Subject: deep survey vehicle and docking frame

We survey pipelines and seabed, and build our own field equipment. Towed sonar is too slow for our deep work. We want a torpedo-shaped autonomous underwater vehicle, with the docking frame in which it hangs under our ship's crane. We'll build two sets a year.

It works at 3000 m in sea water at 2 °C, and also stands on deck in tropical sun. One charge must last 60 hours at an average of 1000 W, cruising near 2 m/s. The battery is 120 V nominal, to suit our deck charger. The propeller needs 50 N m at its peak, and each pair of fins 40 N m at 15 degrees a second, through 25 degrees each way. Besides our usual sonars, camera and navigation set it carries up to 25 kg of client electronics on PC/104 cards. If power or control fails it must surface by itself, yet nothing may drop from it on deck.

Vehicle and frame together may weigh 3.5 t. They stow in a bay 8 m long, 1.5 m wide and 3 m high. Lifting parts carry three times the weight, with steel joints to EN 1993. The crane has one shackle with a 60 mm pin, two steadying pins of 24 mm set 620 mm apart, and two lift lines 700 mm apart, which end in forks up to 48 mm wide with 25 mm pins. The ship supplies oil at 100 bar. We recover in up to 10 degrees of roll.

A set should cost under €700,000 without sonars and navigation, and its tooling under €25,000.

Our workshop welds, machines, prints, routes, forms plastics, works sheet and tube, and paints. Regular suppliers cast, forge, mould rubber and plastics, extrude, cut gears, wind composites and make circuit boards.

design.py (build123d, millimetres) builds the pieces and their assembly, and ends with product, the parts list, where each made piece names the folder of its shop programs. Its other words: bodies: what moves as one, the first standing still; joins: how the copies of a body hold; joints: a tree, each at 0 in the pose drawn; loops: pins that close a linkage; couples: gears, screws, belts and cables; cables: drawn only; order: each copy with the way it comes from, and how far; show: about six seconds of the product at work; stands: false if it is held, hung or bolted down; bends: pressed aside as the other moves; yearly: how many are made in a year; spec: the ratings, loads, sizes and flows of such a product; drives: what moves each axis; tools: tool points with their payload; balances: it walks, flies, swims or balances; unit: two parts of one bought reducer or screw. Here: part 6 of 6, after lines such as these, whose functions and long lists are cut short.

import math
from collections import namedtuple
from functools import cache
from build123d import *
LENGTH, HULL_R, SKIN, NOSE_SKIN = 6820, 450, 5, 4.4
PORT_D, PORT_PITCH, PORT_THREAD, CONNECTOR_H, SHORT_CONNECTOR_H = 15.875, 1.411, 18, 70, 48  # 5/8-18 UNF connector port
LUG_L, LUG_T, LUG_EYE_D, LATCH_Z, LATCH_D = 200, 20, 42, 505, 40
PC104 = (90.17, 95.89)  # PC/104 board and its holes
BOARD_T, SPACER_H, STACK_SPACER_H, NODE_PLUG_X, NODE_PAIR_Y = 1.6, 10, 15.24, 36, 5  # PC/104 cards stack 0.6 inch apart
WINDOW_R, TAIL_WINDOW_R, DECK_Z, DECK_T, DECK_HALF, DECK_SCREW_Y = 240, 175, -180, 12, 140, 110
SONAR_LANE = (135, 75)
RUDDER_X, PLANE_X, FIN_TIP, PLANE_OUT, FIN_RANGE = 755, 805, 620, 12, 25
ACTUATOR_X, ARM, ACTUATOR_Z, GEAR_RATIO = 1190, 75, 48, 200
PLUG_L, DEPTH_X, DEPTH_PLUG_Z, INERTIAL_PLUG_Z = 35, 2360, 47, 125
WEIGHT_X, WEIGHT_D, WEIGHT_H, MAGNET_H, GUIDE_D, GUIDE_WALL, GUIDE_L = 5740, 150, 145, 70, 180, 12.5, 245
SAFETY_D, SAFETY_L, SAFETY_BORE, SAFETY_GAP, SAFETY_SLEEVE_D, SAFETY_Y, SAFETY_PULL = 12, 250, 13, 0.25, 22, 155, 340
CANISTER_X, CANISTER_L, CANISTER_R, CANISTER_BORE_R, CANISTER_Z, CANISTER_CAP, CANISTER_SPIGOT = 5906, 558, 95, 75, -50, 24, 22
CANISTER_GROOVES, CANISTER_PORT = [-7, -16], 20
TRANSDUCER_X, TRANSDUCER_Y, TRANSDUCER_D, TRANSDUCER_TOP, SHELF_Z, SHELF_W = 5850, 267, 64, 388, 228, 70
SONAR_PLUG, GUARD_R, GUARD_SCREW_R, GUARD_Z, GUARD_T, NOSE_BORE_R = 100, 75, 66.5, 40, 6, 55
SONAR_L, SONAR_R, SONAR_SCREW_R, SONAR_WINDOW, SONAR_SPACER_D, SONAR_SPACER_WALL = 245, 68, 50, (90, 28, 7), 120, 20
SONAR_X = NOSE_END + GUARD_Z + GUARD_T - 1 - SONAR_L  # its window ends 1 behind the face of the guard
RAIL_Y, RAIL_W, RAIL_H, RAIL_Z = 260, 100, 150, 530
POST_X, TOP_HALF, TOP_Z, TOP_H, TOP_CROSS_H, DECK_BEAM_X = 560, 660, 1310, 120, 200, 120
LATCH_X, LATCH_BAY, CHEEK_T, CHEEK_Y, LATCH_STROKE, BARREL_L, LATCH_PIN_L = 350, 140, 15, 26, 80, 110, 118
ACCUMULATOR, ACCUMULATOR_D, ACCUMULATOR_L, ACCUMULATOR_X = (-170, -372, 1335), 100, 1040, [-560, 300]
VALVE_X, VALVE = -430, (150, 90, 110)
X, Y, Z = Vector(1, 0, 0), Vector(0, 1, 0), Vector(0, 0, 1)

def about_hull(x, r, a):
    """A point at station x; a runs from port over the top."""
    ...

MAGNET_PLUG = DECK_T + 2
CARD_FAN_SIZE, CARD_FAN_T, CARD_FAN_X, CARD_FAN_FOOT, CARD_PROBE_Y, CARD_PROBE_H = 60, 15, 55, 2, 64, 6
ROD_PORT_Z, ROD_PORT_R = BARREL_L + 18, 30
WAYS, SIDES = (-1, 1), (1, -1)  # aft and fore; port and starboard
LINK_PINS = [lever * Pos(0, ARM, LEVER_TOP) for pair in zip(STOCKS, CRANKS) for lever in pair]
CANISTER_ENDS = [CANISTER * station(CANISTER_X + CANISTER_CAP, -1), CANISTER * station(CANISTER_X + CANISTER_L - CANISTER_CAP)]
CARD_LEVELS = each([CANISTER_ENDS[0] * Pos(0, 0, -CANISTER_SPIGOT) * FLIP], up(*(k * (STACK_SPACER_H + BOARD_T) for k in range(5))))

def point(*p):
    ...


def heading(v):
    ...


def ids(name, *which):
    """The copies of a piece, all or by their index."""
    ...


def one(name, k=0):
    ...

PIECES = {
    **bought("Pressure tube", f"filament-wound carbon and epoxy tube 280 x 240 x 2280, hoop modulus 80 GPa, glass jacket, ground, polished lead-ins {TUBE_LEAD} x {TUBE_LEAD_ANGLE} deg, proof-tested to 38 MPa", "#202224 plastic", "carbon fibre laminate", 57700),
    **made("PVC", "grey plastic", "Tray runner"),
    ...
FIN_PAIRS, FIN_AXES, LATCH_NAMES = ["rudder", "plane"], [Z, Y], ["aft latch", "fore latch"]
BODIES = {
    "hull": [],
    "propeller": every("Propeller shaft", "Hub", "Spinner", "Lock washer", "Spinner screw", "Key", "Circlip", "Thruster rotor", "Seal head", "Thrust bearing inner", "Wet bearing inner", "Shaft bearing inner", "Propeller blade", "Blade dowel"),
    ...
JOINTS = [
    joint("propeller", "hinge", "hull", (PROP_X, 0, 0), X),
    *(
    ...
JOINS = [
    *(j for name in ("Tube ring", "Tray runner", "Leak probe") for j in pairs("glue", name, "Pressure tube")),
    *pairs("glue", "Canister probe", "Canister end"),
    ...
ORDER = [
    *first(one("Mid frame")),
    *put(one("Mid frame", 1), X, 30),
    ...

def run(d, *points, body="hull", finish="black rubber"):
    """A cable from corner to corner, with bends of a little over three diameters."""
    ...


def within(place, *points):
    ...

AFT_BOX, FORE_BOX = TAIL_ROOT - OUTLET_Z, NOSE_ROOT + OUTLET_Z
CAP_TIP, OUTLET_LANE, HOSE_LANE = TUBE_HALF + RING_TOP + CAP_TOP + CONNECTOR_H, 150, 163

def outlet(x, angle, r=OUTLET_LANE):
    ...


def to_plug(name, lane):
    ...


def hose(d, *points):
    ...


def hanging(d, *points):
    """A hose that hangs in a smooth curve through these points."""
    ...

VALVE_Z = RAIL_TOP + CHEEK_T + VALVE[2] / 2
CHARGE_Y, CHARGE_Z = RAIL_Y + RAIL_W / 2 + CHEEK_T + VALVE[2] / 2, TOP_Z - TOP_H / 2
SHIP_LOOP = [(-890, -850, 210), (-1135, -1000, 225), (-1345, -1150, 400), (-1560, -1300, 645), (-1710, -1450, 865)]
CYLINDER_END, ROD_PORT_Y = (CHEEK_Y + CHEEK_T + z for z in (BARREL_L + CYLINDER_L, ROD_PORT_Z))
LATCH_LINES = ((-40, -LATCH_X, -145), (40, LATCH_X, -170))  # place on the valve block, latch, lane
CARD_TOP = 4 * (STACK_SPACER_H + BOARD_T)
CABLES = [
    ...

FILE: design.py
    *(run(8, *outlet(FORE_BOX, a, 230), (FORE_BOX, s * TRANSDUCER_Y, 185), (FORE_BOX, s * TRANSDUCER_Y, TRANSDUCER_Y), (TRANSDUCER_X - TRANSDUCER_D / 2 - PLUG_L, s * TRANSDUCER_Y, TRANSDUCER_Y)) for a, s in zip((45, 135), SIDES)),
    run(8, *outlet(FORE_BOX, SONAR_LANE[1], 156), about_hull(5760, *SONAR_LANE), *(about_hull(SONAR_X + SONAR_PLUG, r, SONAR_LANE[1]) for r in (SONAR_LANE[0], SONAR_R + PLUG_L))),
    run(8, *outlet(FORE_BOX, 105, 156), about_hull(5804, 135, 105), *((x, 0, CANISTER_Z + CANISTER_PORT) for x in (5804, CANISTER_X - CONNECTOR_H))),
    run(8, *within(CANISTER_ENDS[0], *((0, CANISTER_PORT, z) for z in (CANISTER_CAP - PORT_THREAD, -CANISTER_SPIGOT - STACK_SPACER_H))), finish="grey rubber"),
    run(2, *within(CARD_LEVELS[0], (0, CARD_PROBE_Y, CARD_PROBE_H), *((0, y, STACK_SPACER_H + BOARD_T / 2) for y in (CARD_PROBE_Y, PC104[1] / 2))), finish="grey rubber"),
    run(2, *within(CARD_LEVELS[0], (CARD_FAN_X, 0, CARD_FAN_FOOT + CARD_FAN_SIZE), (CARD_FAN_X, 0, CARD_TOP + 10), (38, 0, CARD_TOP + 10), (38, 0, CARD_TOP)), finish="grey rubber"),
    run(8, *outlet(FORE_BOX, 255), about_hull(5800, OUTLET_LANE, 255), (5800, 0, -105), (WEIGHT_X, 0, -105), (WEIGHT_X, 0, DECK_Z + MAGNET_PLUG)),
    run(8, *outlet(FORE_BOX, 225, 226), (FORE_BOX, -160, -235), *to_plug("Multibeam head", 226)),
    run(8, *outlet(FORE_BOX, 315, 226), (FORE_BOX, 160, -235), *to_plug("Camera", 160)),
    run(8, *outlet(FORE_BOX, 285), (5730, 170, -150), (5800, 178, -255), *to_plug("Lamp", 178)),
    # on the docking frame: a hose to the rod end of each latch cylinder, the lead of its end switches, and the accumulator's hoses
    *(hose(12, (VALVE_X + dx, VALVE[1] / 2 - RAIL_Y, VALVE_Z), (VALVE_X + dx, y, VALVE_Z), (x + 230, y, VALVE_Z), (x + 230, ROD_PORT_Y, VALVE_Z), (x + 230, ROD_PORT_Y, LATCH_Z), (x + ROD_PORT_R, ROD_PORT_Y, LATCH_Z)) for dx, x, y in LATCH_LINES),
    *(hose(6, (VALVE_X + dx, VALVE[1] / 2 - RAIL_Y, z), (VALVE_X + dx, y, z), (x + 150, y, z), (x + 150, CYLINDER_END + 40, z), (x, CYLINDER_END + 40, LATCH_Z), (x, CYLINDER_END, LATCH_Z)) for dx, x, y in LATCH_LINES for z in [VALVE_Z - 30]),
    hose(12, (ACCUMULATOR[0] + ACCUMULATOR_L / 2 + 30, *ACCUMULATOR[1:]), (485, *ACCUMULATOR[1:]), (485, ACCUMULATOR[1], 1120), (485, CHARGE_Y - 80, 1120), (POST_X - 30, CHARGE_Y, 1120), (POST_X - 30, CHARGE_Y, CHARGE_Z - VALVE[1] / 2)),
    hose(12, (POST_X + 30, CHARGE_Y, CHARGE_Z - VALVE[1] / 2), (POST_X + 30, CHARGE_Y, VALVE_Z + 35), (0, CHARGE_Y, VALVE_Z + 35), (0, -RAIL_Y, VALVE_Z + 35), (VALVE_X + VALVE[0] / 2, -RAIL_Y, VALVE_Z + 35)),
    # the ship's pressure hose and its sleeved return and signal lines, as far as their hanger
    hanging(32, (POST_X + VALVE[0] / 2, CHARGE_Y, CHARGE_Z), (730, CHARGE_Y - 10, CHARGE_Z), (860, 150, 1270), (900, -300, 1235), (690, -490, 1045), (375, -620, 775), (-45, -740, 485), (-475, -820, 260), *((x, y, z - 65) for x, y, z in SHIP_LOOP)),
    hanging(55, (VALVE_X - 20, -RAIL_Y - VALVE[1] / 2, VALVE_Z), (VALVE_X - 22, -375, VALVE_Z), (-630, -530, 590), (-775, -720, 340), *SHIP_LOOP),
]

product = {
    "name": "Deep survey AUV in its docking frame",
    "yearly": 2,
    "pieces": PIECES,
    "bodies": BODIES,
    "joins": JOINS,
    "joints": JOINTS,
    "loops": [{"between": [f"{name} link", f"{name} crank"], "at": point(LINK_PINS[2 * k + 1].position), "axis": heading(FIN_AXES[k])} for k, name in enumerate(FIN_PAIRS)],
    "couples": [{"follows": f"{name} motor", "drive": f"{name} crank", "ratio": GEAR_RATIO, "between": [one("Gearbox input", k), one("Gearbox output", k)], "unit": True} for k, name in enumerate(FIN_PAIRS)],
    "bends": [[c, one("Rocker")] for c in ids("Buffer")],
    "drives": [
        {"joint": "propeller", "by": [one("Thruster stator"), one("Thruster rotor")], "rated": 25, "peak": 50, "speed": 2100},
        *({"joint": name, "by": [one("Servo stator", k), one("Servo rotor", k)], "rated": 40, "peak": 55, "speed": 15} for k, name in enumerate(FIN_PAIRS)),
        *({"joint": name, "by": [one("Latch cylinder", k), one("Latch rod", k)], "rated": 3300, "peak": 3300, "speed": 40} for k, name in enumerate(LATCH_NAMES)),
    ],
    "tools": [{"on": one("Nose deck"), "at": point(CANISTER_X + CANISTER_L / 2, 0, CANISTER_Z), "payload_kg": 25}],
    "cables": CABLES,
    "order": ORDER,
    "show": [
        {"move": {"safety pin": SAFETY_PULL}, "seconds": 0.4},
        {"move": {name: LATCH_STROKE for name in LATCH_NAMES}, "seconds": 0.6},
        {"move": {"dock": 750}, "seconds": 1.2},
        {"move": {"propeller": 540, "plane": FIN_RANGE}, "seconds": 1.1, "steady": True},
        {"move": {"propeller": 1080, "plane": 0, "rudder": FIN_RANGE}, "seconds": 1.1, "steady": True},
        {"move": {"propeller": 1620, "rudder": -FIN_RANGE}, "seconds": 1.1, "steady": True},
        {"move": {"propeller": 2160, "rudder": 0, "plane": -FIN_RANGE, "weight": 160}, "seconds": 1.1, "steady": True},
    ],
    "balances": True,
    "stands": False,
    "spec": {
        "size": [LENGTH, None, None],
        "grams": 3090000,
        "volts": 120,
        "watts": 1000,
        "run_hours": 60,
        "loads": [
            *({"on": c, "newtons": 62000, "way": heading(Z)} for c in ids("Lifting lug")),  # over three times the share of the weight in air that either lug carries
            {"joint": "propeller", "newton_metres": 50},
            *({"joint": name, "newton_metres": 40} for name in FIN_PAIRS),
        ],
    },
}
